**Product**
A wooden self-assembly robot arm with a gripping claw, worked by hand from a separate controller on the same table.

**Who and why**
Families and school clubs want a machine that a teenager can build and a younger child can play with. It should show how force and motion are passed on. Building is from 14 years, play from 9. We expect to sell 3,000 kits a year.

**What it must do**
- Five motions under two hands: turn, lift, bend, roll the claw, grip.
- Carry 50 g anywhere in its range, standing free on a level table.
- Pick up from the table 300 mm from the turning axis, and raise the claw tips to 300 mm.
- Turn through at least 90° and roll the claw through at least 150°. Grip objects up to 45 mm.
- Speeds: turn 60°/s, lift and bend 35°/s, roll 180°/s, jaws 40°/s.
- When the player lets go, the raised arm stays up and the load stays gripped.

**Limits**
- No batteries, mains or electronics.
- No control needs more than 25 N. A 36 N push against a blocked arm breaks nothing.
- Arm base within 260 × 170 mm, controller frame within 270 × 210 mm, whole kit under 1.4 kg.
- Toy safety rules apply, with at most 100 ppm of lead in anything a child can touch.
- Built with simple hand tools and no liquid glue.
- The claw comes off without tools. Bucket and hoist heads will follow.

**Making**
We have the usual kit maker's shop and suppliers: printing, routing, laser cutting, machining, sheet metal, plastics and rubber moulding, die-cutting, springs, packing and catalogue hardware.

The designer's answer:

**1. What the arm lifts, and what a hand can do to it**

I estimate the boom at 86 g, the forearm at 110 g and the claw at 50 g. With 50 g in the jaws at full reach, the shoulder needs about 0.66 N m. A level forearm needs 0.28 N m at the elbow.

The worst load is a child pushing 36 N at the top of a handle, 120 mm up, against a blocked arm. Less 0.5 N m of grip friction, over a 41 mm lever, that is (36 × 120 − 500) / 41 = 93 N on a piston rod. The piston's own drag takes about 2 N, so I design for 91 N, or 4 bar on a 17 mm bore.

**2. Water carries the motion**

- Cords to the claw would cross the turning axis, shoulder and elbow, and every bend would pull on them.
- Air is springy. At the 0.8 bar that lifts the load it shrinks to 56% of its volume, so nearly half the stroke would vanish.
- Water in closed circuits does neither. Each motion gets a master and a slave cylinder of equal bore.

Turn, lift and bend use a 17 mm bore. At 13.5 mm the blocked push would reach 91 / 143 mm² = 6.4 bar, above the hose's 6. Roll and grip are worked by finger triggers, and 13.5 mm is enough there.

**3. Flat wood, moulded cylinders**

The structure is 3 mm MDF, equally strong both ways in the sheet, with 23 MPa as its limit. Mortises are 0.08 mm shorter than their tabs and halving slots 0.08 mm narrower than the board, so joints hold without glue. Tabs have 0.6 mm lead-in radii.

**4. Turning without tipping**

A steel post stands fixed in both base plates. A 51103 thrust bearing carries the weight. An acetal sleeve and a plastic bush, 27 mm apart, take the tilt: 0.6 N m / 27 mm = 22 N.

A swinging cylinder on a 17 mm crank would keep only 17 × cos 52° = 10 mm of lever at the ends. I fix the cylinder in the turret and let its pin run in radially slotted cranks on the post. The lever is then 17 mm in the middle and 17 / cos² 52° = 45 mm at the ends. The two cranks are 3 mm sheet steel: in MDF the corners of their square holes would have no margin against a blocked push, and steel carries 235 / 23 = 10 times as much. They slide onto the post, and a wooden keeper that grips it holds them down.

The weaker way is suction. I rate it at 0.21 N m, which takes 0.21 N m / 17 mm = 12.4 N, where the atmosphere allows 23. Bearing friction takes about 0.06 N m, and reaching 60°/s in a quarter of a second about 0.1.

The soles reach 83 mm to each side. At 73 mm the mass centre would stay only 9 mm inside them at full reach and turn, which is little against a hard swing. At 83 mm it stays 19 mm inside.

**5. Shoulder and elbow**

A 16 N hand leaves about 20 N on a slave rod. The left grip, as tightened, needs up to 18 N for the same.

- **Shoulder:** the barrel hangs 72 mm below the shaft. Its lever is 37 mm with the boom fully up, giving 0.73 N m against about 0.57 needed there. At full reach it is 49 mm, giving 0.98 against 0.66. The shoulder rod is 99 mm long, so its piston face stays 32 mm deep and the barrel guides the rod. The 5 mm steel shaft sees 45.5 N × 13.5 mm / 12.3 mm³ = 50 MPa against 235.
- **Elbow:** a rod pushing the horn above the elbow would lower the forearm, leaving suction to lift it, with 23 N as its ceiling. So the rod is pinned and the barrel slides back, pulling the horn through two 131 mm links. Pressure now lifts. The lever is at least 27 mm, and I rate it at 0.47 N m after sliding friction, against 0.28.

**6. A claw that rolls, grips and comes off**

A cylinder inside the claw would twist its hose at every roll, and changing heads would mean draining it. Both slave cylinders therefore stay in the forearm.

- **Roll:** a rack turns a 9-tooth pinion, and a wheel cut with 11 of its 21 teeth drives a 14-tooth gear on the spindle. The return spring leaves (9 − 4.5) N × 9 mm × 14/21 = 0.027 N m, rated 0.025. A 50 g load 20 mm off the axis needs 0.01. The gear slides out of mesh by hand, as a clutch. A 20 × 27 × 4 ball bearing carries the claw.
- **Grip:** levers of 3 to 1 work a steel pin on the roll axis. Water opens the jaws and a spring shuts them, so letting go keeps the load. A pot magnet joins pin and claw: it holds 50 N, and the forearm's and the trigger's springs together pull at most (9.5 + 6) × 3 = 47 N, before friction. That is close for a catalogue figure, so the hold on the pin's 2.5 mm head must be measured, and a stronger magnet chosen if it falls short. I estimate 0.9 N on each pad at the least. At a friction of 0.5 that carries 0.9 N, against the load's 0.5 N.
- **Heads:** the claw snaps onto two slit keys. A band-loaded latch waits for the bucket and hoist.

**7. Letting go**

Each grip turns between two cork rings: 2 × 70 N × 0.4 × 9 mm = 0.5 N m. At full reach the boom sends back about 0.45 N m. Fully raised with the forearm level, it may send slightly over 0.5. The friction bolt is adjustable, but tightening it costs hand force. The left one is set to about 90 N: 2 × 90 N × 0.4 × 9 mm = 0.65 N m, for up to 2 N more at the hand.

**8. Hoses**

There are five tubes of 4 × 2.5 mm. Lifting at 35°/s moves up to 8.4 ml/s, or 1.7 m/s in the bore and 4.8 m/s in the spigots' 1.5 mm. That pressure loss has still to be added to the hand forces. The tubes leave the controller through one keyhole, loop on the table with slack for the full turn, and are tied to a deck in the turret or led straight to their cylinder. Two run on between the boom's plates. Every cylinder has a clear vent valve.

**Making**

- **Laser-cut MDF:** over 90 flat shapes, with no tooling. The drawings are set to each batch's measured board, 2.8 to 3.2 mm.
- **Injection-moulded PP:** barrels, rods, valve bases, valves and caps. At 30,000 caps and 18,000 large barrels a year, moulds make sense. They ask for draft and for tapers that seal without a parting line.
- **Compression-moulded NBR:** pistons with two thin lips.
- **Turned S235 steel:** shafts, post, push pin, sleeves and grip axles. No lead is added to this steel, and it is magnetic. The post's squares are milled.
- **Laser-cut steel sheet:** the two cranks.
- **Turned acetal:** the post's sleeve, which runs on steel without grease.
- **Coiled stainless wire:** three springs.
- **Die-cut:** foam, rubber and cork pads.
- **Bought:** bearings, bush, screws, nuts, washers, dowels, rollers, magnet, clip, bands, ties and hose.

**Assembly and service**

1. Snap pistons on rods and slide them into the barrels. The shoulder's rod goes in later, with the boom.
2. Slide the base together and lay the thrust bearing on it.
3. Build the slew drive on the post, close the turret round it, and screw the post in from below.
4. Build the boom round the elbow cylinder and pin it to the turret.
5. Build the forearm, timing rack and gears. Pin it on and fit the links.
6. Build the claw and push it on.
7. Build the controller and set the friction bolts.
8. Fit the hoses, fill with boiled water and vent. Later topping up uses the same valves.

**Check against the brief**

| Target | Verdict |
|---|---|
| Five motions, two hands, no power supply | Met: the left grip lifts and its trigger rolls, the right grip turns and bends and its trigger works the jaws |
| 50 g, standing free | To be tested. At full reach and turn the mass centre is an estimated 19 mm inside the soles. |
| Pick up at 300 mm | Met: tips touch the table from about 230 to 355 mm |
| Tips at 300 mm | Met: about 349 mm |
| Turn 90°, roll 150° | Met: 104° and 180° |
| 45 mm objects | Met: 52 mm at the pads' narrow end |
| Speeds | To be tested |
| Arm stays up, load stays held | To be tested: fully raised with a level, loaded forearm, the boom may send slightly over 0.5 N m, against the left grip's 0.65. The roll springs back when released. |
| 25 N at a control | To be tested: 16 N at a grip, up to 18 N at the left one as tightened, and up to 19 N at a trigger, estimated without the hoses' pressure loss |
| 36 N against a blocked arm | To be tested. MDF cranks would have no margin at the corners of their square holes, nor would a 2 mm flange at the root of the elbow barrel's. Hence the steel cranks, about 30 g heavier, and a flange of 3 mm, with (2/3)² = 44% of the bending stress. The post's square holes in the MDF base plates take the cranks' whole torque, and must be worked out before release. |
| Base, controller frame | Met: 242 × 166 and 236 × 187 mm, against 260 × 170 and 270 × 210 |
| 1.4 kg | Not shown yet: about 1.27 kg estimated, of which the pieces are 1.17, the hoses 0.04 and the water 0.06. That leaves 9% for box, instructions and 3.2 mm board, so a packed kit must be weighed. |
| Lead, toy safety | To be tested: lot certificates for lead, and the magnet's hold in the claw. The whole kit also needs its EN 71-1, -2 and -3 tests, and trials of building at 14 and play at 9. |
| Hand tools, no liquid glue | Met: wood and pins press together, pads are self-adhesive, and the M3 screws, nuts and one clip take screwdriver, spanner and pliers |
| Claw off without tools | Met: pulled off with two hands, first the snap at an estimated 25 N on top of the springs' (5 + 2) × 3 = 21 N, and then the magnet at up to 50 N |

design.py (build123d, millimetres) builds the pieces and their assembly, and ends with product, the parts list, where each made piece names the folder of its shop programs. Its other words: bodies: what moves as one, the first standing still; joins: how the copies of a body hold; joints: a tree, each at 0 in the pose drawn; stops: copies that meet at the end of a range; loops: pins that close a linkage; couples: gears, screws, belts and cables; followers: pushed along until they touch; springs: their two ends; cables: drawn only; order: each copy with the way it comes from, and how far; show: about six seconds of the product at work; pushed: stays until it is moved on; yearly: how many are made in a year; spec: the ratings, loads, sizes and flows of such a product; drives: what moves each axis; tools: tool points with their payload. Part 1 of 4:

FILE: design.py
"""A hydraulic table arm of slotted MDF, with its claw and its two-grip controller.

Every link has a frame of its own: X forward, Y to the left, Z up. A wooden piece is drawn flat, in the two
coordinates of its link that it spans, and is stood in its place by side(), deck() or cross().
"""
from math import acos, asin, atan2, cos, degrees, hypot, pi, radians, sin, sqrt, tan

from build123d import *


# ---- board and fits
T = 3  # MDF; set to each batch's measured board, 2.8 to 3.2, it sizes the slots anew and leaves tabs, seats and the kerf offset as they are
H = T / 2
FIT = 0.08  # a slot is this much tighter than its tab
PLAY, JOURNAL_PLAY = 0.3, 0.5  # where waxed wood slides, and where it turns in wood
LEAD = 0.6  # lead-in radius on tabs
PIN_D, PIN_HOLE = 4, 4.25  # trunnions and rod pins
SHAFT_D, SHAFT_HOLE = 5, 5.25  # shoulder and elbow shafts
SCREW_HOLE = 3.3  # M3
NUT_FLATS, NUT_T = 5.5, 2.4  # M3
KEY_W, KEY_SHOULDER = 9.2, 12  # crossed pivot keys
JOURNAL_D = 14.6  # the cradle's journals
PENNY = (3.2, 15, 1)  # wide washers
HOSE_D = 4  # tube 4 x 2.5
MODULE = 2
FLAT = Plane.XY.offset(-H)
SIDES = (1, -1)  # left, right

# ---- cylinders: bore, outside, length, flange long, wide and thick, rod from its pin or button to the piston's face
LARGE = dict(bore=17, od=20.6, length=75, flange=(30, 22.6, 3), rod=80, neck=11.2, knob=12.6)
SMALL = dict(bore=13.5, od=16, length=52, flange=(28, 16, 2), rod=60, neck=8, knob=9.2)
SHOULDER_RAM = dict(LARGE, rod=99)  # its piston stays deep enough for the barrel to guide the rod when the boom is up
FLANGE_T, SMALL_FLANGE_T = LARGE["flange"][2], SMALL["flange"][2]  # a blocked push bends the elbow barrel's at its root
BARREL_END, PISTON_H = 2, 8
PISTON_LIP, KNOB_T = 2.6, 2.8  # where the piston snaps on its rod
SEAL_T, SEAL_L, SEAL_FLARE, SEAL_GROOVE = 0.8, 2, 0.3, 0.7  # its two sealing lips and the groove inside each
TRUNNION_Z, TRUNNION_REACH = 72.6, 18.5
TRUNNION_SHOULDER, TRUNNION_WEB = 15.2, (2.4, 11)  # thick and long
ROD_PIN_REACH, ROD_SHOULDER, FIN_T = 14.8, 10.8, 2
BUTTON_D, BUTTON_T, NECK_W, NECK_HIGH, NECK_L = 9, 2, 4.4, 7, 3.2
PORT_L, WATER_D, WATER_CLEAR = 3.6, 2, 1.5
TEE_D, TEE_L, TEE_Z, BRANCH_D, HOSE_NECK, VALVE_NECK = 7, 9.6, 7, 4.6, 5, 14.2
SPIGOT_L = 5.8
TAPER, TAPER_TIP, TAPER_GAP, TAPER_GRIP = 0.06, 4, 0.8, 0.05  # a syringe's slope; pushed tight, it stays short of its shoulder
BARB_TIP, BARB_D, BARB_SHANK, BARB_AT = 2.4, 3.2, 2.8, 2.8  # for 4 x 2.5 tube
VALVE_D, VALVE_L, VALVE_BORE, CAP_D, CAP_L = 8.8, 11, 6, 10.4, 4
CAP_PLUG, CAP_SEAL, CAP_RAMP, CAP_BEAD = 3, 2, 0.35, 0.07  # the bead locks the cap under pressure; the land before it seals
WORKING_BAR, BLOCKED_BAR = 1.7, 4  # the second when a hand's full 36 N meets a blocked joint
DRAFT = tan(radians(1.5))
RAM_Y = 13.5  # plates that take a rod's pin
FOOT_Y = 17  # plates that take a barrel's trunnions

# ---- the pose
BASE_HEADING, SLEW_POSE, BOOM_POSE, ELBOW_POSE, ROLL_POSE = 220, -40, 43, 87.5, 45
SLEW_END, ROLL_END = 52, 90  # to each side
SHOULDER_RANGE, ELBOW_RANGE, JAW_RANGE = (-42, 4), (-10, 45), (-4.8, 20)  # from the pose

# ---- base
BOTTOM_Z, TOP_Z = 5.5, 24.5
BASE_FRONT, BASE_HALF, RAIL_Y, STIFFENER_Y = 103, 83, 54.5, 16.5
TOP_HALVING, BOTTOM_HALVING, STIFFENER_HALVING = 62, (56, -99), -106  # where two slots meet
STIFFENER_FOOT = (-87, -56)
EARS = ((60, 1), (-102, -1))  # place and facing of the ear plates
EAR_NECK, EAR_TAB = (-12, 12), (0, 12)
WALL_TAB, WALL_NUB = (-10, 10), (12, 18)
RAIL_TOE = 98
SOLE_L, SOLE_T = 40, 1  # rubber strips under the ear plates and the rails' toes, the base's outermost edges
SOLES = [*[(x, s * (BASE_HALF - H)) for s in SIDES for x, _ in EARS], *[(RAIL_TOE - 0.5 - SOLE_L / 2, s * RAIL_Y) for s in SIDES]]

# ---- slew: post, bearings and cylinder
THRUST = (17, 30, 9)  # 51103
THRUST_BALL, THRUST_BALLS, THRUST_RACE = 4.762, 13, (THRUST[0] + THRUST[1]) / 4
BUSH, BUSH_FLANGE = (8, 10, 5.5), (15, 1)
SLEW_OFFSET, SLIDER_REACH = 17, 21  # slew axis to the cylinder's line; rod pin to the slider pin
SLEW_Z, SLEW_FLANGE = 59, -54
CRANK_Z, SLEW_GUIDE_Z, SLIDER_Z = [(SLEW_Z - half, SLEW_Z + half) for half in (H, 8, 12.5)]  # mirrored about the rod, so that nothing tilts the pin
CRANK_HUB, CRANK_TIP, SLIDER_PIN_L = 26, 34, 45
CRANK_PLAY, CRANK_KEEPER_D = 0.1, 24  # the steel cranks slide onto the post
ROLLER_D, ROLLER_L, ROLLER_FLOAT = 6, 5, 0.4
POST_D, POST_TIP_D, POST_W, POST_CORNERS, POST_LEAD = THRUST[0] - 0.05, BUSH[0] - 0.03, 12, 16.5, 0.5
# The post's foot, the two ends of its journal, the top of the cranks' square, and its tip
POST_Z = (BOTTOM_Z - H - 0.2, TOP_Z + H, CRANK_Z[0] - H, CRANK_Z[1] + H + 1.5, SLEW_GUIDE_Z[1] + H + BUSH_FLANGE[1] + 0.7)
RING_SCREW = 20.5

# ---- turret, about the arm's middle plane
AXIS_Y = 9  # the slew axis lies left of that plane
SLEW_Y = AXIS_Y - SLEW_OFFSET
FLOOR_Z = TOP_Z + THRUST[2] + T
MID_Z, HOSE_DECK_Z, SHELF_Z = 42.5, 55.5, 137.5
SLEEVE_BORE, SLEEVE_WALL, SLEEVE_LEAD = THRUST[0] + 0.1, 1.5, 0.4  # the acetal closes toward the post as it is pressed in
POST_SLEEVE = (SLEEVE_BORE, SLEEVE_BORE + 2 * SLEEVE_WALL, MID_Z - FLOOR_Z + T)
SLEEVE_COLLAR_D, SLEEVE_COLLAR_Z = 22, (T + 0.1, MID_Z - FLOOR_Z)
CHEEK_Y = 27
STAY_Y = CHEEK_Y - T
SHOULDER = (8, 198)
SHOULDER_FOOT = 72  # trunnions below the shoulder shaft
CHEEK_TABS, MID_TABS = ((2, 30), (-72, -50)), ((-7, 14), (-65, -44))
STAY_TAB, HOSE_DECK_TAB, COLLAR_TABS = (-60, -49), (-86, -61), ((46.5, 51.5), (59.5, 64))
STAY_NOSE, SLEW_GUIDE_TAB = -20, (-33, -23)
SHELF_SPAN, SHELF_TABS = (-42, -11), ((-21, -13), (-36, -27))
HOSE_LANES = [7.1 + k * 4.05 for k in range(4)]  # the hoses side by side on the deck
TIE_X, TIE_W, TIE_T = (-71, -82), 2.5, 1
TIE_Y = (HOSE_LANES[0] - HOSE_D / 2, HOSE_LANES[-1] + HOSE_D / 2)
COLLAR_X = (SLEW_FLANGE + H, SLEW_FLANGE - FLANGE_T - H, -77)  # the first two trap the flange
BACKING_X, BACKING_FOOT = COLLAR_X[1] - T, (SLEW_Y - 7, SLEW_Y + 7)
BACKING_TABS = ((48.5, 52.5), (58.5, 62))  # staggered against the collar's, so that each tab has four walls
SHOULDER_SHAFT_L, ELBOW_SHAFT_L, SHAFT_HEAD = 57.5, 50, (9.5, 1.8)
DISH_D, DISH_ANGLE = 6, 140  # in the shafts' heads
DISH_DEPTH = DISH_D / 2 / tan(radians(DISH_ANGLE / 2))
SHAFT_THREAD, SHAFT_DRILLED = 7, 9.5  # M3
BOOM_STOP, BOOM_STOP_TAB = (-36, -24), (-34, -26)  # behind the shoulder shaft, on the line of the fully raised boom

# ---- boom, from the shoulder shaft
BOOM_L, BOOM_Y = 175, 23.3
SHOULDER_PIN, ELBOW_PIN = (84, -19.5), (86, 14.5)
GUIDE_X, CLIP_X, CLIP_Z, BULKHEAD_X = 12, 98, 7, 142
GUIDE_TAB, BULKHEAD_TAB, CLIP_HALVING = (-10, 0), (-11.5, -1.5), -6
KEEPER_TAB = (19.5, 24.5)
CHANNEL_Y = 18.4  # hoses between the inner and outer plates
LINK_L, LINK_Y = 131, 16.25
LUG_Y = LINK_Y - T - PLAY / 2
LINK_PIN = (-FLANGE_T - T - PLAY - SHAFT_D / 2, 16)  # from the elbow barrel's flange and axis: behind the collars, so that its sleeve backs them
LUG_SEAT, ELBOW_COLLAR_TOP = 12.5, 21
LINK_SLEEVE = (3.2, SHAFT_D, 2 * LINK_Y - T)
ELBOW_COLLAR_X = (H, -FLANGE_T - H)

# ---- forearm, from the elbow shaft
ARM_Y, INNER_Y = 19.5, 13
HORN_PIN = (-30.5, 10)
HORN_SLEEVE = (3.2, SHAFT_D, ARM_Y - INNER_Y - T)
HORN = [(-13, -9, 5), (-36, -7.5, 5), (-50, -3, 4), (-54.5, 13, 5), (-17, 19.5), (8, 23.5, 20)]
GRIP_Z, ROLL_Z, CLAW_Z = 31.5, 15, 3  # the roll cylinder lies under the grip cylinder
SMALL_FLANGE = 28.5
REAR_X, FRONT_X, SEAT_X, NOSE_X = -14, SMALL_FLANGE - SMALL_FLANGE_T - H, 76, 136.5
REAR_TAB, FRONT_TAB, SEAT_TAB, NOSE_TAB = (5, 15), (-8, 2), (-5, 4.5), (-14, 14)
ROOF_Z, ROOF_TAB, AXLE_DECK_Z, AXLE_DECK_TAB = ROLL_Z + 3 * T + PLAY, (103, 115), ROLL_Z - 2 * T - 0.1, (94, 108)
GRIP_ROD_END, ROLL_ROD_IN, SPRING_X = 45, 41.5, 48
LEVER_PIN, LEVER_Y, LEVER_TAB_W = (46.5, -11), 9.8, 4
LEVER_RATIO = (GRIP_Z - LEVER_PIN[1]) / (CLAW_Z - LEVER_PIN[1])
SPRING_TAB_X = GRIP_ROD_END - BUTTON_T
PUSH_TAB_X = LEVER_PIN[0] + (SPRING_TAB_X - LEVER_PIN[0]) / LEVER_RATIO
OVERTRAVEL = 0.75  # the push strip can go on so far when the pads have met, against 0.6 of play in the chain
SPRING_GUIDE_W, STRIP_W, RACK_NECK_Y, RACK_STEP_X = 10, 16.2, -1, 57.5
PUSH_PIN, PUSH_HEAD = (106, 163), (11.8, 2.5)
PUSH_PIN_D, PUSH_NECK_D, PUSH_NECK_L, CENTRE_D = 5, 3, 5.5, 1.6
CLIP, CLIP_AT, PUSH_WASHER = (2.3, 6, 0.6), 1, (3.2, 7, 0.5)  # DIN 6799 clip and PTFE washer
CLIP_GROOVE = CLIP[2] + 0.05
PINION_TEETH, WHEEL_TEETH, GEAR_TEETH, PINION_SHIFT = 9, 21, 14, 0.4
WHEEL_X, WHEEL_Z, DOWEL_D, DOWEL_R = 101, ROLL_Z + T, 2.5, 4.5
GEAR_X = WHEEL_X + WHEEL_TEETH * MODULE / 2 + 1
RACK_Y = -(PINION_TEETH / 2 + PINION_SHIFT) * MODULE
BEARING, BEARING_FLANGE = (20, 27, 4), (28.8, 0.8)  # F6704: takes the claw's overhang and the shutting jaws' pull
BEARING_X = NOSE_X + H + BEARING_FLANGE[1] - BEARING[2]
SPINDLE_Y, SPINDLE_KEY_W, SPINDLE_WASHER_D = 5.7, 8, 23
SPINDLE_WASHER_X = (BEARING_X - H, BEARING_X + BEARING[2] + H, BEARING_X + BEARING[2] + T + H)
HEAD_PLAY, HEAD_CATCH, KEY_SLIT, KEY_NOSE = 0.2, 0.3, 2.8, 1.3  # the claw slides on, and the slit keys snap behind its cross plate
CLUTCH_Z, CLUTCH_TRAVEL, HORN_BAR_X = -12, 3.5, 63
FORK_X, FORK_TAB, HORN_BAR_TAB, PRONG = (GEAR_X - T - PLAY, GEAR_X + T + PLAY), (-12.5, 12.5), (-6, 6), (10.5, 14.5)
BAND_Z, BAND_T, BAND_Y = (-6, -1), 1.3, 17.6
LATCH_PIN, LATCH_Y, LATCH_BAR_Z, LATCH_BAR_TAB, LATCH_OPEN = (103, -8), 16.3, -19, (118, 126), 8
LATCH_HORN_Z, LATCH_BAND_T = (-13, -9), 2.2
HEAD_SCREW = (133.5, 28.5)
SHORT_SPRING = dict(wire=0.8, outer=13, active_coils=7, free_length=47, fitted_length=SEAT_X - H - SPRING_X)  # 5 to 9.5 N

# ---- claw, along the forearm's X about the roll axis
MAGNET, MAGNET_STUD = (12, 5), 7  # a pot magnet with an M3 stud: the push pin's head covers both its poles, and shuts the jaws through it
MAGNET_NUT_X = PUSH_PIN[1] + MAGNET[1] + 4  # the kit is built from 14 years up, and the nut keeps the magnet in the claw
ROOT_X, CLAW_CROSS_X, HOLDER_X, BAR_X = SPINDLE_WASHER_X[2] + T, 155.5, PUSH_PIN[1] + MAGNET[1] / 2, 185
FRAME_Y, JAW_Y = 13, 9.7
JAW_PIVOT, JAW_HOLE, JAW_FORK, JAW_NOSE = (181.5, 17.5), 9.9, 4.2, 4.15
ROOT_TAB, CLAW_CROSS_TABS = (6, 12), ((-10.5, -7.5), (-3, 3), (7.5, 10.5))
HOLDER_TAB, PUSHER_HALF = (-4.5, 4.5), 10.9
PAD_Z, PAD_TAB, PAD_SPAN, PAD_T = 10.5, (242, 251), (239, 253), 3

# ---- controller, from the middle of its front wall
CONTROLLER_AT = (235, -47)
FOOT_D, FOOT_T = 16, 4
WALL_X, KEYHOLE_Y = (0, -184), -7
LEFT_Y, CRADLE_Y, CRADLE_Z = 58, -79, 58
PLATE_Z, DECK_Z, PLATE_TAB, DECK_TABS = FOOT_T + H, 36.5, 7, ((-18, 18), (-26, -8))
CHANNEL_HALVING, NOSE_OUT, CHANNEL_NOSE_TAB, CHANNEL_EYE = 24, 20, (18, 30), (18.5, 13)
TOWER_Y, TOWER_TAB, TOWER_NOSE, TOWER_LEAN, TOWER_NOSE_TAB = 21, (12, 32), (17.7, 41), 12, (-15, -5)
LEFT_PIVOT, LEFT_FOOT = (-135, 22), (-32.5, 22)
RIGHT_PIVOT, RIGHT_FOOT = (-114, -40), (-17, -16)  # from the cradle's axis
CRADLE_END_X = (WALL_X[0] - T - 0.5, WALL_X[1] + T + 0.5)
MASTER_X, MASTER_FOOT, CRADLE_ARM, CRADLE_ARM_RISE = WALL_X[1] + FOOT_Y, (27.5, 33.5), 41, 55  # the slew's master cylinder
CRADLE_TAB, CRADLE_ARM_TAB, BRACKET_TAB, BRACKET_NOSE = (-19, -9), (-18, -9), (-9, 9), 21
CRADLE_TAIL, CRADLE_TAIL_D, CRADLE_STOP_TABS = 42, 12, ((-177, -168), (12, 28))
PIVOT_CAP_D, CAP_WASHER = 19, (3.2, 9, 0.8)
GRIP_STOP_AT, GRIP_STOP_L, GRIP_STOP_TAB = (-14.4, 28), 12, (2, 10)  # where a grip's rear edge meets its stop

# ---- grips, from their pivots
GRIP_PIN, REST_AT, REST_LEAN, BACK_X, BACK_TAB = (-8, 48), (0, 79), 12, -6, (96, 112)
AXLE_D, AXLE_BORE, AXLE_L = 8, 3.2, 2 * FOOT_Y + T - 1
FRICTION_RING = (14, 22, FOOT_Y - RAM_Y - T)  # pressed with about 70 N, a pair holds 0.5 N m, against the loaded boom's 0.45; the left pair's 90 N hold 0.65, for the raised boom
WAVE_GAP = 0.6
TRIGGER_Z, TRIGGER_HALF, TRIGGER_Y, TRIGGER_TRAVEL = 147, 14.3, 9.9, 19
ANCHOR_X, ANCHOR_TAB, TRIGGER_GUIDE_TAB = -68, (141, 153), (-23, -3)
TRIGGER_GUIDE, TRIGGER_GUIDE_Z = (-27, 1), (TRIGGER_Z - TRIGGER_HALF - 0.2 - H, TRIGGER_Z + TRIGGER_HALF + 0.2 + H)
TRIGGER_FLANGE, TRIGGER_WINDOW = -32.6, (23, 46)  # the vent's cap is pinched through the windows, and has 9 mm to come out
TRIGGER_RING_X, TRIGGER_RING_TAB = (TRIGGER_FLANGE + SMALL_FLANGE_T + H, 15), (-8.5, 8.5)
TRIGGER_FRONT_X, TRIGGER_FRONT_TABS = 55.5, ((121.5, 124.5), (126.5, 129.5), (144, 147), (149, 152))
BRIDGE_Z, BRIDGE_TAB = 157, (41, 48)
SLIT_W, GRIP_SLIT_X, GRIP_SLITS, TRIGGER_SLIT_X, TRIGGER_SLIT = 2.2, 8, ((137, 146), (148, 163)), 52, (133, 141)
TRIGGER_PAD_Z, TRIGGER_PAD_T = (134, 154), 2

SLEW_PIN_X = SLEW_OFFSET * tan(radians(-SLEW_POSE))
SLEW_PIN_END = SLEW_OFFSET * tan(radians(SLEW_END))
BOOM_TOP, BOOM_SWING = BOOM_POSE + SHOULDER_RANGE[1], SHOULDER_RANGE[1] - SHOULDER_RANGE[0]
LEVER_POSE = degrees(atan2(SPRING_TAB_X - LEVER_PIN[0], GRIP_Z - LEVER_PIN[1]))
RACK_RATIO = -radians(PINION_TEETH * MODULE / 2)  # mm for each degree of the wheel, backward
WHEEL_POSE = -ROLL_POSE * GEAR_TEETH / WHEEL_TEETH
RACK_TRAVEL = -RACK_RATIO * 2 * ROLL_END * GEAR_TEETH / WHEEL_TEETH
PINION_PHASE = -90 + degrees((pi * MODULE / 2 - 0.4) / (PINION_TEETH * MODULE / 2)) + ROLL_END * GEAR_TEETH / WHEEL_TEETH  # a gap faces the first rack tooth
RACK_POSE = RACK_TRAVEL * (ROLL_END - ROLL_POSE) / (2 * ROLL_END)


def pusher_travel(angle):
    """How far the claw's bar moves for that turn of the jaws."""
    ahead, inward = BAR_X - JAW_PIVOT[0], JAW_PIVOT[1] - JAW_FORK
    return ahead * (cos(radians(angle)) - 1) + inward * sin(radians(angle))


PUSH_RANGE = tuple(pusher_travel(a) for a in JAW_RANGE)
TRIGGER_POSES = (RACK_POSE, (OVERTRAVEL - PUSH_RANGE[0]) * LEVER_RATIO)  # released, the rack is home and the jaws press shut
SPRING_ROOM = TRIGGER_FLANGE - ANCHOR_X - H
# The left trigger's spring draws the rack home with 9 N against 4.5 N of friction; the right one's 2 to 6 N return its own piston
LONG_SPRING = dict(wire=0.95, outer=16, active_coils=8.5, free_length=70, fitted_length=SPRING_ROOM - TRIGGER_POSES[0])
LIGHT_SPRING = dict(wire=0.95, outer=16, active_coils=8.5, free_length=40, fitted_length=SPRING_ROOM - TRIGGER_POSES[1])


def swung(point, angle):
    return Vector(point).rotate(Axis.Z, angle)


def shoulder_length(turn):
    """From trunnion to rod pin, at that turn from the pose."""
    return (swung(SHOULDER_PIN, BOOM_POSE + turn) + Vector(0, SHOULDER_FOOT)).length


def elbow_linkage(turn):
    """The links' slope and the place of the elbow barrel's flange along the boom, at that turn from the pose."""
    pin = swung(HORN_PIN, turn - ELBOW_POSE) + Vector(BOOM_L, 0)
    rise = asin((pin.Y - ELBOW_PIN[1] - LINK_PIN[1]) / LINK_L)
    return degrees(rise), pin.X - LINK_L * cos(rise) - LINK_PIN[0]


def lever_angle(pivot, pin, foot, length):
    """How far a lever has turned its pin, anticlockwise, when its cylinder is so long."""
    reach, arm = Vector(foot) - Vector(pivot), hypot(*pin)
    between = acos((reach.length**2 + arm**2 - length**2) / (2 * reach.length * arm))
    return degrees(atan2(reach.Y, reach.X) + between - atan2(pin[1], pin[0]))


# Each large master's stroke ends with its piston home, so that the grips can push no piston out of its barrel.
HOME = LARGE["rod"] - (LARGE["length"] - BARREL_END - TRUNNION_Z) + 0.1
LINK_RISE, CARRIAGE_X = elbow_linkage(0)
CRADLE_PIN = tuple(swung((CRADLE_ARM, 0), CRADLE_ARM_RISE))[:2]
LEFT_GRIP_POSE, LEFT_GRIP_END = [-lever_angle(LEFT_PIVOT, GRIP_PIN, LEFT_FOOT, HOME + shoulder_length(SHOULDER_RANGE[1]) - shoulder_length(turn))
                                 for turn in (0, SHOULDER_RANGE[0])]
RIGHT_GRIP_POSE, RIGHT_GRIP_END = [-lever_angle(RIGHT_PIVOT, GRIP_PIN, RIGHT_FOOT, HOME + elbow_linkage(turn)[1] - elbow_linkage(ELBOW_RANGE[1])[1])
                                   for turn in (0, ELBOW_RANGE[0])]
CRADLE_POSE, CRADLE_END = [lever_angle((CRADLE_Y, CRADLE_Z), CRADLE_PIN, MASTER_FOOT, HOME + SLEW_PIN_END - x) for x in (SLEW_PIN_X, -SLEW_PIN_END)]
CRADLE_STOP_Y = CRADLE_Y + CRADLE_TAIL * sin(radians(CRADLE_END)) + CRADLE_TAIL_D / 2 + 0.05 + H


def grip_stop(pivot, tilt):
    """Where a stop lies that meets a grip's rear edge at that tilt: its place, and the angle at which it points away."""
    return tuple(Vector(pivot) + swung(GRIP_STOP_AT, -tilt))[:2], 180 - tilt


LEFT_STOP, RIGHT_STOP = grip_stop(LEFT_PIVOT, LEFT_GRIP_END), grip_stop(RIGHT_PIVOT, RIGHT_GRIP_END)


# ================================================================ sketch features of a laser-cut piece
def contour(points, r):
    """A face through the points; each corner is rounded by r, or by its own third value."""
    corners = []
    for a, b, c in zip(points[-1:] + points[:-1], points, points[1:] + points[:1]):
        here = Vector(b[:2])
        back, on = Vector(a[:2]) - here, Vector(c[:2]) - here
        half = radians(back.get_angle(on)) / 2
        run = min((b[2] if len(b) > 2 else r) / tan(half), 0.45 * back.length, 0.45 * on.length)
        back, on = back.normalized(), on.normalized()
        if run < 0.15:
            corners.append([here])
        else:
            crown = here + (back + on).normalized() * (run / cos(half) - run * tan(half))
            corners.append([here + back * run, crown, here + on * run])
    edges = []
    for corner, following in zip(corners, corners[1:] + corners[:1]):
        if len(corner) == 3:
            edges.append(Edge.make_three_point_arc(*corner))
        edges.append(Edge.make_line(corner[-1], following[0]))
    face = Face(Wire(edges))
    return face if face.normal_at().Z > 0 else -face


def outline(*points, r=1.5):
    add(contour(list(points), r))


def window(*points, r=1.5):
    add(contour(list(points), r), mode=Mode.SUBTRACT)


def about_x(*half):
    """A whole outline from its half above the X axis."""
    return [*half, *[(p[0], -p[1], *p[2:]) for p in half[::-1] if p[1]]]


def about_y(*half):
    """A whole outline from its half right of the Y axis."""
    return [*half, *[(-p[0], *p[1:]) for p in half[::-1] if p[0]]]


def corners(xs, ys):
    return [(xs[0], ys[0]), (xs[1], ys[0]), (xs[1], ys[1]), (xs[0], ys[1])]


def about(middle, size=T):
    return middle - size / 2, middle + size / 2


def tab(xs, ys):
    outline(*corners(xs, ys), r=LEAD)


def notch(xs, ys, r=0):
    window(*corners(xs, ys), r=r)


def tight(span):
    return min(span) + FIT / 2, max(span) - FIT / 2


def slot_x(span, y):
    """The mortise for a tab that covers this span of X."""
    notch(tight(span), about(y))


def slot_y(x, span):
    notch(about(x), tight(span))


def halving_x(span, y):
    """An open slot that grips the board of the crossing piece."""
    notch(span, about(y, T - FIT))


def halving_y(x, span):
    notch(about(x, T - FIT), span)


def disc(d, x=0, y=0, mode=Mode.ADD):
    with Locations((x, y)):
        Circle(d / 2, mode=mode)


def hole(d, x=0, y=0):
    disc(d, x, y, Mode.SUBTRACT)


def cross_hole(width, x=0, y=0):
    """Takes two crossed keys of that width."""
    slot_x(about(x, width), y)
    slot_y(x, about(y, width))


def post_hole(play=-FIT):
    notch(about(0, POST_W + play), about(0, POST_W + play))


def slanted_slot(place, angle, span):
    """The mortise for a tab that covers this span along a line from the place."""
    with Locations(Location(place, angle) * Pos(sum(span) / 2, 0)):
        Rectangle(span[1] - span[0] - FIT, T, mode=Mode.SUBTRACT)


def barrel_clip(x, y, way):
    """A seat that a large barrel snaps into, open up (1) or down (-1)."""
    r = LARGE["od"] / 2
    throat = r - 0.3
    rise = sqrt(r * r - throat * throat)
    hole(2 * r, x, y)
    window(*[(x + a, y + way * b) for a, b in about_y((throat, 0), (throat, rise + 0.6), (r + 0.8, rise + 5), (r + 0.8, 20))], r=0)


def button_slot(end):
    """A T-slot, open toward -X, for a button whose face lies at end."""
    notch((end - BUTTON_T - 0.05, end + 0.05), about(0, BUTTON_D + PLAY))
    notch((end - 8, end), about(0, NECK_W + PLAY))


def spindle_slots(play=-FIT, width=SPINDLE_KEY_W):
    """The spindle's two keys, and the push pin between them."""
    hole(PUSH_PIN_D + PLAY)
    for s in SIDES:
        notch(about(s * SPINDLE_Y, T + max(play, 0)), about(0, width + play))


def finger_teeth(count, angles):
    """Narrow teeth that mesh at right angles with a like wheel."""
    pitch = count * MODULE / 2
    for angle in angles:
        add(contour(about_x((pitch - 3.5, 1.65, 0), (pitch - 2.5, 1.65, 0), (pitch + 2, 0.75)), 0.5).rotate(Axis.Z, angle))


# ================================================================ base
def make_bottom_plate():
    """The base's floor, and the post's lower seat: slides forward into the rails' lower slots."""
    with BuildPart() as piece:
        with BuildSketch(FLAT):
            outline(*about_x((BASE_FRONT, RAIL_Y + H), (80, BASE_HALF), (39, BASE_HALF), (20, RAIL_Y + H), (20, RAIL_Y - H, 0),
                             (-60, RAIL_Y - H, 0), (-60, RAIL_Y + H), (-78, BASE_HALF), (-121, BASE_HALF), (-138, RAIL_Y + H)), r=1)
            for s in SIDES:
                halving_x((BOTTOM_HALVING[0], 110), s * RAIL_Y)
                halving_x((BOTTOM_HALVING[1], -50), s * RAIL_Y)
                notch(STIFFENER_FOOT, about(s * STIFFENER_Y, T - FIT))
                window((-34, s * 35), (-34, s * 42), (-104, s * 42), (-104, s * 28), (-62, s * 28))
                for x, _ in EARS:
                    slot_x((x + EAR_NECK[0], x + EAR_NECK[1]), s * (BASE_HALF - H))
            slot_y(BASE_FRONT - H, WALL_TAB)
            window(*about_x((66, 28), (59, 35), (23, 35), (16, 28)))
            post_hole()
        extrude(amount=T)
    return piece.part


def make_top_plate():
    """Carries the post; slides backward into the rails' upper slots."""
    with BuildPart() as piece:
        with BuildSketch(FLAT):
            outline(*about_x((BASE_FRONT, RAIL_Y + H), (80, BASE_HALF), (53, BASE_HALF), (38, RAIL_Y + H), (38, RAIL_Y - H, 0),
                             (-78, RAIL_Y - H, 0), (-78, RAIL_Y + H), (-95, BASE_HALF), (-120, BASE_HALF), (-131, RAIL_Y + H)), r=1)
            for s in SIDES:
                halving_x((30, TOP_HALVING), s * RAIL_Y)
                halving_x((-150, STIFFENER_HALVING), s * STIFFENER_Y)
                window((42, s * 38), (77, s * 38), (77, s * 30), (62, s * 15))
                for x, facing in EARS:
                    slot_x((x + facing * EAR_TAB[0], x + facing * EAR_TAB[1]), s * (BASE_HALF - H))
            window(*about_x((77, 12), (65, 0)), r=1)
            window(*about_x((48, 12), (60, 0)), r=1)
            window(*about_x((-39, 0, 30), (-35, 18), (-56, 30), (-72, 30), (-78, 0, 60)))
            slot_y(BASE_FRONT - H, WALL_TAB)
            post_hole()
        extrude(amount=T)
    return piece.part


def make_rail():
    """A side of the base, with the fin that stands above the top plate."""
    with BuildPart() as piece:
        with BuildSketch(FLAT):
            top, bottom = about(TOP_Z), about(BOTTOM_Z)
            outline((RAIL_TOE, SOLE_T), (BASE_FRONT, 5), (BASE_FRONT, top[0], 0), (90, top[1]), (76, 34), (45, 34),
                    (32, top[1]), (-33, top[1]), (-36, top[0]), (-133, top[0]), (-139, bottom[1], 0),
                    (-129, SOLE_T), (-68, SOLE_T), (-60, bottom[0], 0), (-60, bottom[1], 0), (20, bottom[1], 0), (20, 2.6, 0), (26, SOLE_T), r=1)
            halving_x((TOP_HALVING, 110), TOP_Z)
            halving_x((10, BOTTOM_HALVING[0]), BOTTOM_Z)
            halving_x((-160, BOTTOM_HALVING[1]), BOTTOM_Z)
            slot_y(BASE_FRONT - H, WALL_NUB)
        extrude(amount=T)
    return piece.part


def make_stiffener():
    # Hooks through the bottom plate and holds the top plate's tail
    with BuildPart() as piece:
        with BuildSketch(FLAT):
            top, bottom = about(TOP_Z), about(BOTTOM_Z)
            outline((-70, SOLE_T), (-70, bottom[1]), (-80, top[0]), (-87, top[0], 0), (-87, top[1], 0), (-102, 34),
                    (-126, 34), (-136, bottom[1]), (-100, bottom[1], 0), (-100, SOLE_T), r=1)
            halving_x((STIFFENER_HALVING, -75), TOP_Z)
            halving_x((-105, STIFFENER_FOOT[0]), BOTTOM_Z)
        extrude(amount=T)
    return piece.part


def make_front_wall():
    with BuildPart() as piece:
        with BuildSketch(FLAT):
            edge = RAIL_Y - H
            outline(*corners((-edge, edge), (BOTTOM_Z + H, TOP_Z - H)), r=LEAD)
            tab(WALL_TAB, (BOTTOM_Z - H, TOP_Z + H))
            tab((-RAIL_Y - H, RAIL_Y + H), WALL_NUB)
        extrude(amount=T)
    return piece.part


def make_ear_plate():
    """Locks top and bottom plate together at a corner."""
    with BuildPart() as piece:
        with BuildSketch(FLAT):
            outline((-21, SOLE_T), (21, SOLE_T), (21, 10), (16, TOP_Z - H), (-5, TOP_Z - H), (-21, 10), r=1)
            tab(EAR_TAB, (10, TOP_Z + H))
            notch((-25, EAR_NECK[0]), about(BOTTOM_Z))
            notch((EAR_NECK[1], 25), about(BOTTOM_Z))
        extrude(amount=T)
    return piece.part


# ================================================================ slew drive
def make_crank():
    """Sheet steel. Stands still on the post; the turret pushes itself round against the slot."""
    with BuildPart() as piece:
        with BuildSketch(FLAT):
            far, half = hypot(SLEW_OFFSET, SLEW_PIN_END), (ROLLER_D + PLAY) / 2
            disc(CRANK_HUB)
            outline(*about_x((4, 12.3, 0), (11, 9.8, 20), (CRANK_TIP, 9, 8)))
            with Locations(((SLEW_OFFSET + far) / 2, 0)):
                SlotCenterToCenter(far - SLEW_OFFSET + PLAY, 2 * half, mode=Mode.SUBTRACT)
            post_hole(CRANK_PLAY)
        extrude(amount=T)
    return piece.part


def make_crank_keeper():
    # Grips the post above the cranks and holds them down on its shoulder
    with BuildPart() as piece:
        with BuildSketch(FLAT):
            disc(CRANK_KEEPER_D)
            post_hole()
        extrude(amount=T)
    return piece.part


def slew_guide(bore):
    """Leads a roller along the cylinder's line, and bears on both cheeks."""
    with BuildPart() as piece:
        with BuildSketch(FLAT):
            rear, stay, cheek, end = SLEW_GUIDE_TAB[0] - 3, STAY_Y - H, CHEEK_Y - H, SLEW_PIN_END + ROLLER_D / 2 + PLAY
            outline((rear, -stay, LEAD), (STAY_NOSE, -stay, 0), (STAY_NOSE, -cheek, LEAD), (-2, -cheek), (6, -19), (end + 2, -19), (end + 6, -15), (end + 6, -1),
                    (17, 5), (9, cheek), (STAY_NOSE, cheek, LEAD), (STAY_NOSE, stay, 0), (rear, stay, LEAD), r=2)
            tab(SLEW_GUIDE_TAB, (-STAY_Y - H, STAY_Y + H))
            notch((rear - ROLLER_D, end), about(SLEW_Y, ROLLER_D + PLAY), r=2.8)
            hole(bore, 0, AXIS_Y)
        extrude(amount=T)
    return piece.part


def make_lower_guide():
    return slew_guide(THRUST[0] + 1)


def make_upper_guide():
    """Also seats the bush on the post's tip: with the sleeve 27 mm below, it takes the arm's 0.6 N m as 22 N."""
    return slew_guide(BUSH[1] - FIT)


def make_slider_plate():
    """Joins the slew rod's pin to the slider pin, and leaves the rollers their end float."""
    with BuildPart() as piece:
        with BuildSketch(FLAT):
            outline(*about_x((-SLIDER_REACH - 5.5, 5.5), (-4, 5.5), (0, 6.4), (8, 6.4)), r=2.5)
            hole(PIN_D - FIT, -SLIDER_REACH)
            hole(3 - FIT)
        extrude(amount=T)
    return piece.part


def wooden_washer(d):
    with BuildPart() as piece:
        with BuildSketch(FLAT):
            disc(d)
            hole(SCREW_HOLE)
        extrude(amount=T)
    return piece.part


def make_round_washer():
    return wooden_washer(11)


# ================================================================ turret
def make_turret_floor():
    with BuildPart() as piece:
        with BuildSketch(FLAT):
            outline((47, 33), (35, 49), (-16, 49), (-42, 37), (-76, 36), (-82, 27), (-72, 14), (-72, -11), (-82, -22), (-76, -36), (38, -36), (47, -27), r=3)
            hole(POST_SLEEVE[1] - FIT, 0, AXIS_Y)
            for s in SIDES:
                hole(SCREW_HOLE, s * RING_SCREW, AXIS_Y)
                for span in CHEEK_TABS:
                    slot_x(span, s * CHEEK_Y)
        extrude(amount=T)
    return piece.part


def make_bearing_ring():
    # Centres the thrust bearing under the floor
    with BuildPart() as piece:
        with BuildSketch(FLAT):
            disc(52)
            hole(THRUST[1] - FIT)
            for s in SIDES:
                hole(SCREW_HOLE, s * RING_SCREW)
        extrude(amount=T)
    return piece.part


def make_mid_plate():
    """With the floor it seats the post's sleeve."""
    with BuildPart() as piece:
        with BuildSketch(FLAT):
            edge = CHEEK_Y - H
            outline((36, -edge), (36, -5), (27, 4), (21, 12), (21, edge), (-84, edge), (-84, -edge), r=2)
            for span in MID_TABS:
                tab(span, (-CHEEK_Y - H - T, CHEEK_Y + H + T))
            hole(POST_SLEEVE[1] - FIT, 0, AXIS_Y)
            notch((SLEW_FLANGE - FLANGE_T - 0.1, SLEW_FLANGE + 0.1), about(SLEW_Y, 14))
            slot_y(BACKING_X, BACKING_FOOT)
            for s in SIDES:
                slot_x(STAY_TAB, s * STAY_Y)
        extrude(amount=T)
    return piece.part


def cheek(hose_deck):
    with BuildPart() as piece:
        with BuildSketch(FLAT):
            floor = FLOOR_Z + H
            outline((43.5, floor, 0.5), (22, 75, 40), (-9, 110, 4), (-5, 117.5), (10, 118.5), (14, 143, 8), (29, 165, 20), (45.5, 199.5),
                    (31, 214.5), (-7, 214.5), (-98, 113, 1), (-168, 113), (-147, 75, 5), (-77, floor, 0), r=3)
            for span in CHEEK_TABS:
                tab(span, (FLOOR_Z - H, floor + 2))
            window((-9, 184.5), (-20.5, 171), (-11, 133, 2), (13, 167, 4), r=3)
            window((-33, 156), (-69, 112), (-23, 112, 3), r=2)
            hole(SHAFT_HOLE, *SHOULDER)
            for span in MID_TABS:
                slot_x(span, MID_Z)
            if hose_deck:
                notch((HOSE_DECK_TAB[0] - 6, HOSE_DECK_TAB[1]), about(HOSE_DECK_Z, T - FIT))
        extrude(amount=T)
    return piece.part


def make_left_cheek():
    return cheek(hose_deck=True)


def make_right_cheek():
    return cheek(hose_deck=False)


def make_stay():
    """Stands inside a cheek and carries the shelf, the slew cylinder's collars and the guides."""
    with BuildPart() as piece:
        with BuildSketch(FLAT):
            outline((-6, 141), (-10, 145), (-54, 145), (-80, 118), (-80, 74), (-91, 64), (-91, 50), (-84, MID_Z + H),
                    (STAY_NOSE, MID_Z + H, LEAD), (STAY_NOSE, 73), (-37, 73), (-45, 81), (-45, 96), (-35, 103), r=2)
            tab(STAY_TAB, (MID_Z - H, 48))
            window((-21, 130), (-47, 130), (-65, 111), (-65, 97), (-34, 114))
            slot_x(HOSE_DECK_TAB, HOSE_DECK_Z)
            for span in SHELF_TABS:
                slot_x(span, SHELF_Z)
            for z in SLEW_GUIDE_Z:
                slot_x(SLEW_GUIDE_TAB, z)
            for x in COLLAR_X:
                for span in COLLAR_TABS:
                    slot_y(x, span)
            for span in BACKING_TABS:
                slot_y(BACKING_X, span)
        extrude(amount=T)
    return piece.part


def collar(tabs, foot=None):
    with BuildPart() as piece:
        with BuildSketch(FLAT):
            edge, top = STAY_Y - H, COLLAR_TABS[1][1]
            outline((-edge, MID_Z + H), (edge, MID_Z + H), (edge, HOSE_DECK_Z - H), (5, HOSE_DECK_Z - H, 0), (5, top), (-edge, top), r=LEAD)
            tab((-STAY_Y - H, STAY_Y + H), tabs[0])
            tab((-STAY_Y - H, 0), tabs[1])
            if foot:
                tab(foot, (MID_Z - H, MID_Z + T))
            barrel_clip(SLEW_Y, SLEW_Z, 1)
        extrude(amount=T)
    return piece.part


def make_slew_collar():
    # Holds the slew cylinder between the stays
    return collar(COLLAR_TABS)


def make_collar_backing():
    # Lies behind the second collar and leads the barrel's thrust into the stays and the mid plate
    return collar(BACKING_TABS, BACKING_FOOT)


def make_hose_deck():
    """Keys the left stay to its cheek; the hoses lie on it."""
    with BuildPart() as piece:
        with BuildSketch(FLAT):
            outline(*corners((-89, -59.5), (TIE_Y[0], STAY_Y - H)), r=2)
            tab(HOSE_DECK_TAB, (10, CHEEK_Y + H + T))
            for x in TIE_X:
                notch(about(x, TIE_W + PLAY), (TIE_Y[1], TIE_Y[1] + 2.4))
        extrude(amount=T)
    return piece.part


def make_shelf():
    """Holds the shoulder brackets' feet."""
    with BuildPart() as piece:
        with BuildSketch(FLAT):
            outline(*corners((SHELF_SPAN[0] - 3, SHELF_SPAN[1] + 2), (H - FOOT_Y, FOOT_Y - H)), r=LEAD)
            tab(SHELF_SPAN, (H - STAY_Y, STAY_Y - H))
            for span in SHELF_TABS:
                tab(span, (-STAY_Y - H, STAY_Y + H))
            notch((-38, 0), (-12, 12), r=2)
        extrude(amount=T)
    return piece.part


def make_shoulder_bracket():
    """Hangs on the shoulder shaft and takes the shoulder barrel's trunnion."""
    with BuildPart() as piece:
        with BuildSketch(FLAT):
            outline((6, 7, 5), (-4, 8, 5), (-36, -24), (-52, -46), (-56, -66), (-26, -68), (-14, -79),
                    (3, -79), (8.5, -73), (7, -50), (4, -26, 20), (8.5, 0, 5), r=3)
            window((-3, -23), (-9, -18), (-33, -47), (-12, -50), r=2)
            hole(SHAFT_HOLE)
            hole(PIN_HOLE, 0, -SHOULDER_FOOT)
            slot_x([x - SHOULDER[0] for x in SHELF_SPAN], SHELF_Z - SHOULDER[1])
            slanted_slot((0, 0), BOOM_TOP, BOOM_STOP_TAB)
        extrude(amount=T)
    return piece.part


def make_boom_stop():
    # Lies across the brackets, in the forked tails of the boom, and ends its range both ways
    with BuildPart() as piece:
        with BuildSketch(FLAT):
            outline(*corners(BOOM_STOP, (H - FOOT_Y, FOOT_Y - H)), r=LEAD)
            tab(BOOM_STOP_TAB, (-FOOT_Y - H, FOOT_Y + H))
        extrude(amount=T)
    return piece.part


# ================================================================ boom
def make_boom_side():
    with BuildPart() as piece:
        with BuildSketch(FLAT):
            outline((-12, -8), (-12, 8), (-4, 17), (38, 17), (53, 4), (133, 3.5, 10), (158, 14.5),
                    (171, 14.5), (187, 1, 5), (178, -12), (151, -20, 10), (10, -20), (-4, -16), r=3)
            window((25, -13.5), (37, -2.5), (90, -2.5), (78, -13.5), r=0.8)
            window((99, -13.5), (111, -3), (136, -3), (137.5, -13.5), r=0.8)
            hole(SHAFT_HOLE)
            hole(SHAFT_HOLE, BOOM_L)
            slot_y(GUIDE_X, GUIDE_TAB)
            slot_y(BULKHEAD_X, BULKHEAD_TAB)
        extrude(amount=T)
    return piece.part


def make_boom_inner():
    """Takes the pins of the shoulder and elbow rods; the elbow collars slide on its top edge."""
    with BuildPart() as piece:
        with BuildSketch(FLAT):
            tip, root = BOOM_STOP[0], BOOM_STOP[1] + 2
            prong = [(tip, 11), (tip, H, LEAD), (root, H, LEAD)]  # the tail forks round the boom stop
            outline(*[(*tuple(swung((x, -z), BOOM_SWING))[:2], *r) for x, z, *r in prong], *prong[::-1], (2, 11), (9, 28),
                    (17, 28), (21, 23), (19, 21), (19, 5.7, 0.5), (76, 5.7), (81, 18.5, 1), (91, 18.5, 1), (95, 14), (95, 5.7, 0.5),
                    (136, 3), (147, 3), (147, -17), (96, -18), (90, -25.5), (79, -25.5), (74, -19), (4, -19, 10), r=2)
            window((20, -12), (24, -2), (50, -2), (40, -12), r=1)
            window((58, -12), (68, -2), (88, -2), (78, -12), r=1)
            window((106, -12), (116, -3), (133, -3), (134, -12), r=1)
            hole(SHAFT_HOLE)
            hole(PIN_HOLE, *SHOULDER_PIN)
            hole(PIN_HOLE, *ELBOW_PIN)
            notch(about(ELBOW_PIN[0], 3), (ELBOW_PIN[1], 22))
            slot_y(GUIDE_X, GUIDE_TAB)
            slot_y(BULKHEAD_X, BULKHEAD_TAB)
            slot_y(GUIDE_X, KEEPER_TAB)
            halving_y(CLIP_X, (CLIP_HALVING, 12))
        extrude(amount=T)
    return piece.part


def make_barrel_guide():
    # The elbow barrel slides in it
    with BuildPart() as piece:
        with BuildSketch(FLAT):
            outline(*about_y((RAM_Y - H, -12), (RAM_Y - H, 14)), r=LEAD)
            tab((-BOOM_Y - H, BOOM_Y + H), GUIDE_TAB)
            hole(LARGE["od"] + PLAY, 0, ELBOW_PIN[1])
        extrude(amount=T)
    return piece.part


def make_barrel_keeper():
    """Keeps the elbow barrel down in its guide."""
    with BuildPart() as piece:
        with BuildSketch(FLAT):
            outline(*about_y((RAM_Y - H, 17), (RAM_Y - H, 26), (7, 28.5)), r=LEAD)
            tab((-RAM_Y - H, RAM_Y + H), KEEPER_TAB)
            hole(LARGE["od"] + PLAY, 0, ELBOW_PIN[1])
        extrude(amount=T)
    return piece.part


def make_hose_clip():
    """A bulkhead whose horns hold the forearm's two hoses."""
    with BuildPart() as piece:
        with BuildSketch(FLAT):
            edge = BOOM_Y - H
            outline(*about_y((7, -7), (11, -13), (edge, -13), (edge, 4.2, 0), (edge + 2.2, 4.2), (edge + 2.2, 9), (edge, 13), (12, 13), (8, 7)), r=1)
            for s in SIDES:
                halving_y(s * RAM_Y, (-20, CLIP_HALVING))
                hole(HOSE_D + 0.6, s * CHANNEL_Y, CLIP_Z)
                notch(about(s * CHANNEL_Y, HOSE_D - 0.6), (CLIP_Z, 15))
        extrude(amount=T)
    return piece.part


def make_boom_bulkhead():
    with BuildPart() as piece:
        with BuildSketch(FLAT):
            outline(*about_y((RAM_Y - H, -15), (RAM_Y - H, 2)), r=LEAD)
            tab((-BOOM_Y - H, BOOM_Y + H), BULKHEAD_TAB)
        extrude(amount=T)
    return piece.part


def make_elbow_collar():
    """One lies on each side of the elbow barrel's flange; under load the links' sleeve bears on the rear one's bridge."""
    with BuildPart() as piece:
        with BuildSketch(FLAT):
            outline(*about_y((LUG_Y + H, -8.5), (LUG_Y + H, LUG_SEAT), (LUG_Y - H, LUG_SEAT, 0), (LUG_Y - H, ELBOW_COLLAR_TOP)), r=LEAD)
            barrel_clip(0, 0, -1)
        extrude(amount=T)
    return piece.part

def make_link_lug():
    """Clamps both collars on the flange and carries the links' bolt."""
    with BuildPart() as piece:
        with BuildSketch(FLAT):
            outline((-15, 4), (-13, 2), (6.5, 2), (9, 4), (9, 18), (-1, 22), (-13, 22), (-15, 19))
            for x in ELBOW_COLLAR_X:
                halving_y(x, (0, LUG_SEAT))
            hole(SHAFT_HOLE, *LINK_PIN)
        extrude(amount=T)
    return piece.part


def make_link():
    with BuildPart() as piece:
        with BuildSketch(FLAT):
            outline((-5, -4.5, 4), (54, -4.5), (57, -3), (LINK_L - 12, -3), (LINK_L - 8, -4.5), (LINK_L, -4.5, 0), (LINK_L, 4.5, 0), (-5, 4.5, 4))
            disc(11, LINK_L)
            hole(SCREW_HOLE)
            hole(SHAFT_HOLE, LINK_L)
        extrude(amount=T)
    return piece.part


# ================================================================ forearm
def horn():
    """The tail that both layers of the forearm's side share: its window and the elbow shaft's hole."""
    window((-43, 4), (-40, 0), (-17, -3), (-17, 2.5), r=1.2)
    hole(SHAFT_HOLE)


def make_forearm_side():
    with BuildPart() as piece:
        with BuildSketch(FLAT):
            outline(*HORN, (73, 22.5), (80, 29.5), (123, 29.5), (129, 34.5), (137, 34.5), (143, 21), (141.5, -17.5),
                    (133, -17.5), (130, -15), (96, -15), (79, 2, 1), (79, 7.5, 0.5), (70, 7.5, 0.5),
                    (65, 3.5), (33, 3.5), (28, 9, 0.5), (21, 9, 0.5), (21, 1, 0.5), (12, -8), r=2)
            horn()
            window((86, 5.5), (127, 5.5), (127, -6), (97, -6), r=0.6)
            notch((85.5, 116.5), about(WHEEL_Z, T + 0.6))  # the wheel turns through it
            notch((113, 121), about(ROLL_Z))
            slot_x(ROOF_TAB, ROOF_Z)
            slot_y(NOSE_X, NOSE_TAB)
            hole(SCREW_HOLE, *HORN_PIN)
            hole(SCREW_HOLE, *HEAD_SCREW)
        extrude(amount=T)
    return piece.part


def forearm_inner(hook):
    with BuildPart() as piece:
        with BuildSketch(FLAT):
            outline(*HORN, (72, 22.5), (72, ROLL_Z + H + 0.2, 0), (54, ROLL_Z + H + 0.2, 0), (54, ROLL_Z - H - 0.2, 0),
                    (116, ROLL_Z - H - 0.2), (116, -9), (110, -13), (18, -12), (12, -8), r=2)
            outline(*[(LEVER_PIN[0] + x, LEVER_PIN[1] + z) for x, z in about_y((3, -4.5), (14, 0))], r=5)
            if hook:
                outline((12, 20), (12, 31), (22, 42.5), (33, 42.5), (37.5, 35), (37.5, 20), r=3)
            horn()
            window((88, 4.5), (109, 4.5), (109, -3), (94, -3), r=0.6)
            hole(SCREW_HOLE, *HORN_PIN)
            hole(3 - FIT, *LATCH_PIN)
            hole(3.2, *LEVER_PIN)
            slot_y(REAR_X, REAR_TAB)
            slot_y(FRONT_X, FRONT_TAB)
            slot_y(SEAT_X, SEAT_TAB)
            slot_x(AXLE_DECK_TAB, AXLE_DECK_Z)
            notch((HORN_BAR_X - H, HORN_BAR_X + H + CLUTCH_TRAVEL), (BAND_Z[0] - 1.2, BAND_Z[1] + 1.2))
            rear, front = about(PUSH_TAB_X, LEVER_TAB_W)
            notch((rear + PUSH_RANGE[0] - OVERTRAVEL, front + PUSH_RANGE[1] + 0.05), about(CLAW_Z, T + PLAY))  # guides and stops the push strip
            for z in (ROLL_Z, GRIP_Z)[: 1 + hook]:
                notch((SMALL_FLANGE - SMALL_FLANGE_T - 0.1, SMALL_FLANGE + 0.1), about(z, 12.2))
        extrude(amount=T)
    return piece.part


def make_left_inner():
    return forearm_inner(hook=False)


def make_right_inner():
    return forearm_inner(hook=True)


def band_horns(reach):
    """A lip on each side that keeps a rubber band on."""
    tab((-reach, reach), BAND_Z)
    for s in SIDES:
        tab(about(s * (reach - 0.8), 1.6), (BAND_Z[0] - 1, BAND_Z[1] + 1))


def barrel_seats():
    """Both small barrels, one above the other."""
    hole(SMALL["od"] - FIT, 0, ROLL_Z)
    hole(SMALL["od"] - FIT, 0, GRIP_Z)
    notch((-4, 4), (ROLL_Z, GRIP_Z + 12))


def make_front_bulkhead():
    """The small barrels' flanges bear on it."""
    with BuildPart() as piece:
        with BuildSketch(FLAT):
            outline(*about_y((INNER_Y - H, -10), (INNER_Y - H, 35), (8, 39)))
            tab((-INNER_Y - H, INNER_Y + H), FRONT_TAB)
            band_horns(ARM_Y + H)
            barrel_seats()
        extrude(amount=T)
    return piece.part


def make_rear_bulkhead():
    with BuildPart() as piece:
        with BuildSketch(FLAT):
            outline(*about_y((INNER_Y - H, 3), (INNER_Y - H, 35), (8, 39)))
            tab((-INNER_Y - H, INNER_Y + H), REAR_TAB)
            barrel_seats()
        extrude(amount=T)
    return piece.part


def make_spring_seat():
    """Guides spring strip, rack and push strip."""
    with BuildPart() as piece:
        with BuildSketch(FLAT):
            outline(*about_y((INNER_Y - H, CLUTCH_Z + H + 0.2), (INNER_Y - H, 10, 0), (ARM_Y - H, 10), (ARM_Y - H, 25), (10, 27), (8.5, 34), (4, 37.5)), r=1)
            for s in SIDES:
                notch((s * (INNER_Y - H), s * (ARM_Y + 1)), (9, ROLL_Z - H - 0.2))  # sits on the inner plates
            tab((-ARM_Y - H, ARM_Y + H), SEAT_TAB)
            notch(about(0, SPRING_GUIDE_W + PLAY), about(GRIP_Z, T + PLAY))
            notch(about(0, STRIP_W + PLAY), about(CLAW_Z, T + PLAY))
            notch((-22, RACK_NECK_Y + PLAY), about(ROLL_Z, T + 0.4))
        extrude(amount=T)
    return piece.part


def make_nose_plate():
    """Seats the spindle's bearing."""
    with BuildPart() as piece:
        with BuildSketch(FLAT):
            outline(*about_y((ARM_Y - H, -17), (ARM_Y - H, 17), (11, 20), (8, 26)))
            tab((-ARM_Y - H, ARM_Y + H), NOSE_TAB)
            tab((-ARM_Y - H - 3.5, 0), LATCH_HORN_Z)
            hole(BEARING[1] - FIT, 0, CLAW_Z)
            for s in SIDES:
                notch(about(s * sum(PRONG) / 2, PRONG[1] - PRONG[0] + PLAY), about(CLUTCH_Z, T + PLAY))
        extrude(amount=T)
    return piece.part


def make_roof():
    with BuildPart() as piece:
        with BuildSketch(FLAT):
            edge = ARM_Y - H
            outline(*about_x((SEAT_X + H, edge), (83, edge), (86, edge - 4), (91, edge - 4), (94, edge), (118, edge), (121, edge - 5), (128, edge - 5)), r=1)
            tab(ROOF_TAB, (-ARM_Y - H, ARM_Y + H))
            hole(3 - FIT, WHEEL_X)
            notch((98, 111), about(-9))
        extrude(amount=T)
    return piece.part


def make_axle_deck():
    # Carries the wheel's axle
    with BuildPart() as piece:
        with BuildSketch(FLAT):
            outline(*corners((AXLE_DECK_TAB[0] - 2, AXLE_DECK_TAB[1] + 2), (H - INNER_Y, INNER_Y - H)), r=LEAD)
            tab(AXLE_DECK_TAB, (-INNER_Y - H, INNER_Y + H))
            hole(3 - FIT, WHEEL_X)
        extrude(amount=T)
    return piece.part


def make_head_lug():
    # Doubles the nose where bucket and hoist hook on
    with BuildPart() as piece:
        with BuildSketch(FLAT):
            outline((125, 27), (129, 34.5), (137, 34.5), (142, 24), (140, 21), (130, 21))
            hole(SCREW_HOLE, *HEAD_SCREW)
        extrude(amount=T)
    return piece.part


def make_spring_strip():
    """Takes the grip rod's button and carries the return spring."""
    with BuildPart() as piece:
        with BuildSketch(FLAT):
            rear, edge = GRIP_ROD_END - BUTTON_T - T, STRIP_W / 2
            outline(*about_x((rear, edge), (SPRING_X, edge), (SPRING_X, SPRING_GUIDE_W / 2, 0), (83, SPRING_GUIDE_W / 2), (85, 3)), r=LEAD)
            tab(about(SPRING_TAB_X, LEVER_TAB_W), (-LEVER_Y - H, LEVER_Y + H))
            button_slot(GRIP_ROD_END)
            notch((54, 72), about(0), r=1)
        extrude(amount=T)
    return piece.part


def make_grip_lever():
    # Brings the grip rod's stroke down to the roll axis with three times the force; each strip's tab rocks in a waisted window
    with BuildPart() as piece:
        with BuildSketch(FLAT):
            low, high, waist = CLAW_Z - LEVER_PIN[1] + 0.2, GRIP_Z - LEVER_PIN[1] + 0.5, LEVER_TAB_W / 2 + 0.05
            outline(*about_y((4, -4, 3), (6, low, 10), (4, 25, 10), (4, 30, 10), (5.5, high - 3, 10), (5.5, high + 5)), r=2)
            hole(3 - FIT)
            for z in (low, high):
                window(*about_y((waist + 0.7, z - 2.6, 0), (waist, z, 3), (waist + 0.7, z + 2.6, 0)))
        extrude(amount=T)
    return piece.part


def make_push_strip():
    # Its tabs run in the inner plates, and it pulls the push pin by the washer in its T-slot
    with BuildPart() as piece:
        with BuildSketch(FLAT):
            hooks = PUSH_PIN[0] + CLIP_AT + CLIP[2] + PUSH_WASHER[2] + 0.05
            outline(*corners((PUSH_TAB_X - 5, hooks + T), about(0, STRIP_W)), r=LEAD)
            tab(about(PUSH_TAB_X, LEVER_TAB_W), (-INNER_Y - H, INNER_Y + H))
            notch((PUSH_PIN[0] - 0.15, hooks), about(0, PUSH_WASHER[1] + PLAY))
            notch((PUSH_PIN[0], PUSH_PIN[0] + 8), about(0, PUSH_NECK_D + PLAY))
        extrude(amount=T)
    return piece.part


def make_rack():
    # Drawn with its rod home
    with BuildPart() as piece:
        with BuildSketch(FLAT):
            root, back, pitch = RACK_Y - 1.25 * MODULE, -ARM_Y + H + PLAY, pi * MODULE
            rear, front = ROLL_ROD_IN - BUTTON_T - T, WHEEL_X + 1.4
            outline((rear, 7.7), (46, 7.7), (55, RACK_NECK_Y), (63, RACK_NECK_Y), (69, RACK_Y), (72, root, 0),
                    (front, root), (front, back), (RACK_STEP_X, back), (RACK_STEP_X, -7.7), (rear, -7.7), r=LEAD)
            button_slot(ROLL_ROD_IN)
            for k in range(5):
                x = WHEEL_X - 0.4 - k * pitch
                flank = lambda y: pitch / 4 - 0.2 - (y - RACK_Y) * tan(radians(20))
                outline(*[(x + s * flank(y), y) for s, y in ((-1, root - 0.1), (1, root - 0.1), (1, RACK_Y + 1.7), (-1, RACK_Y + 1.7))], r=0.3)
        extrude(amount=T)
    return piece.part
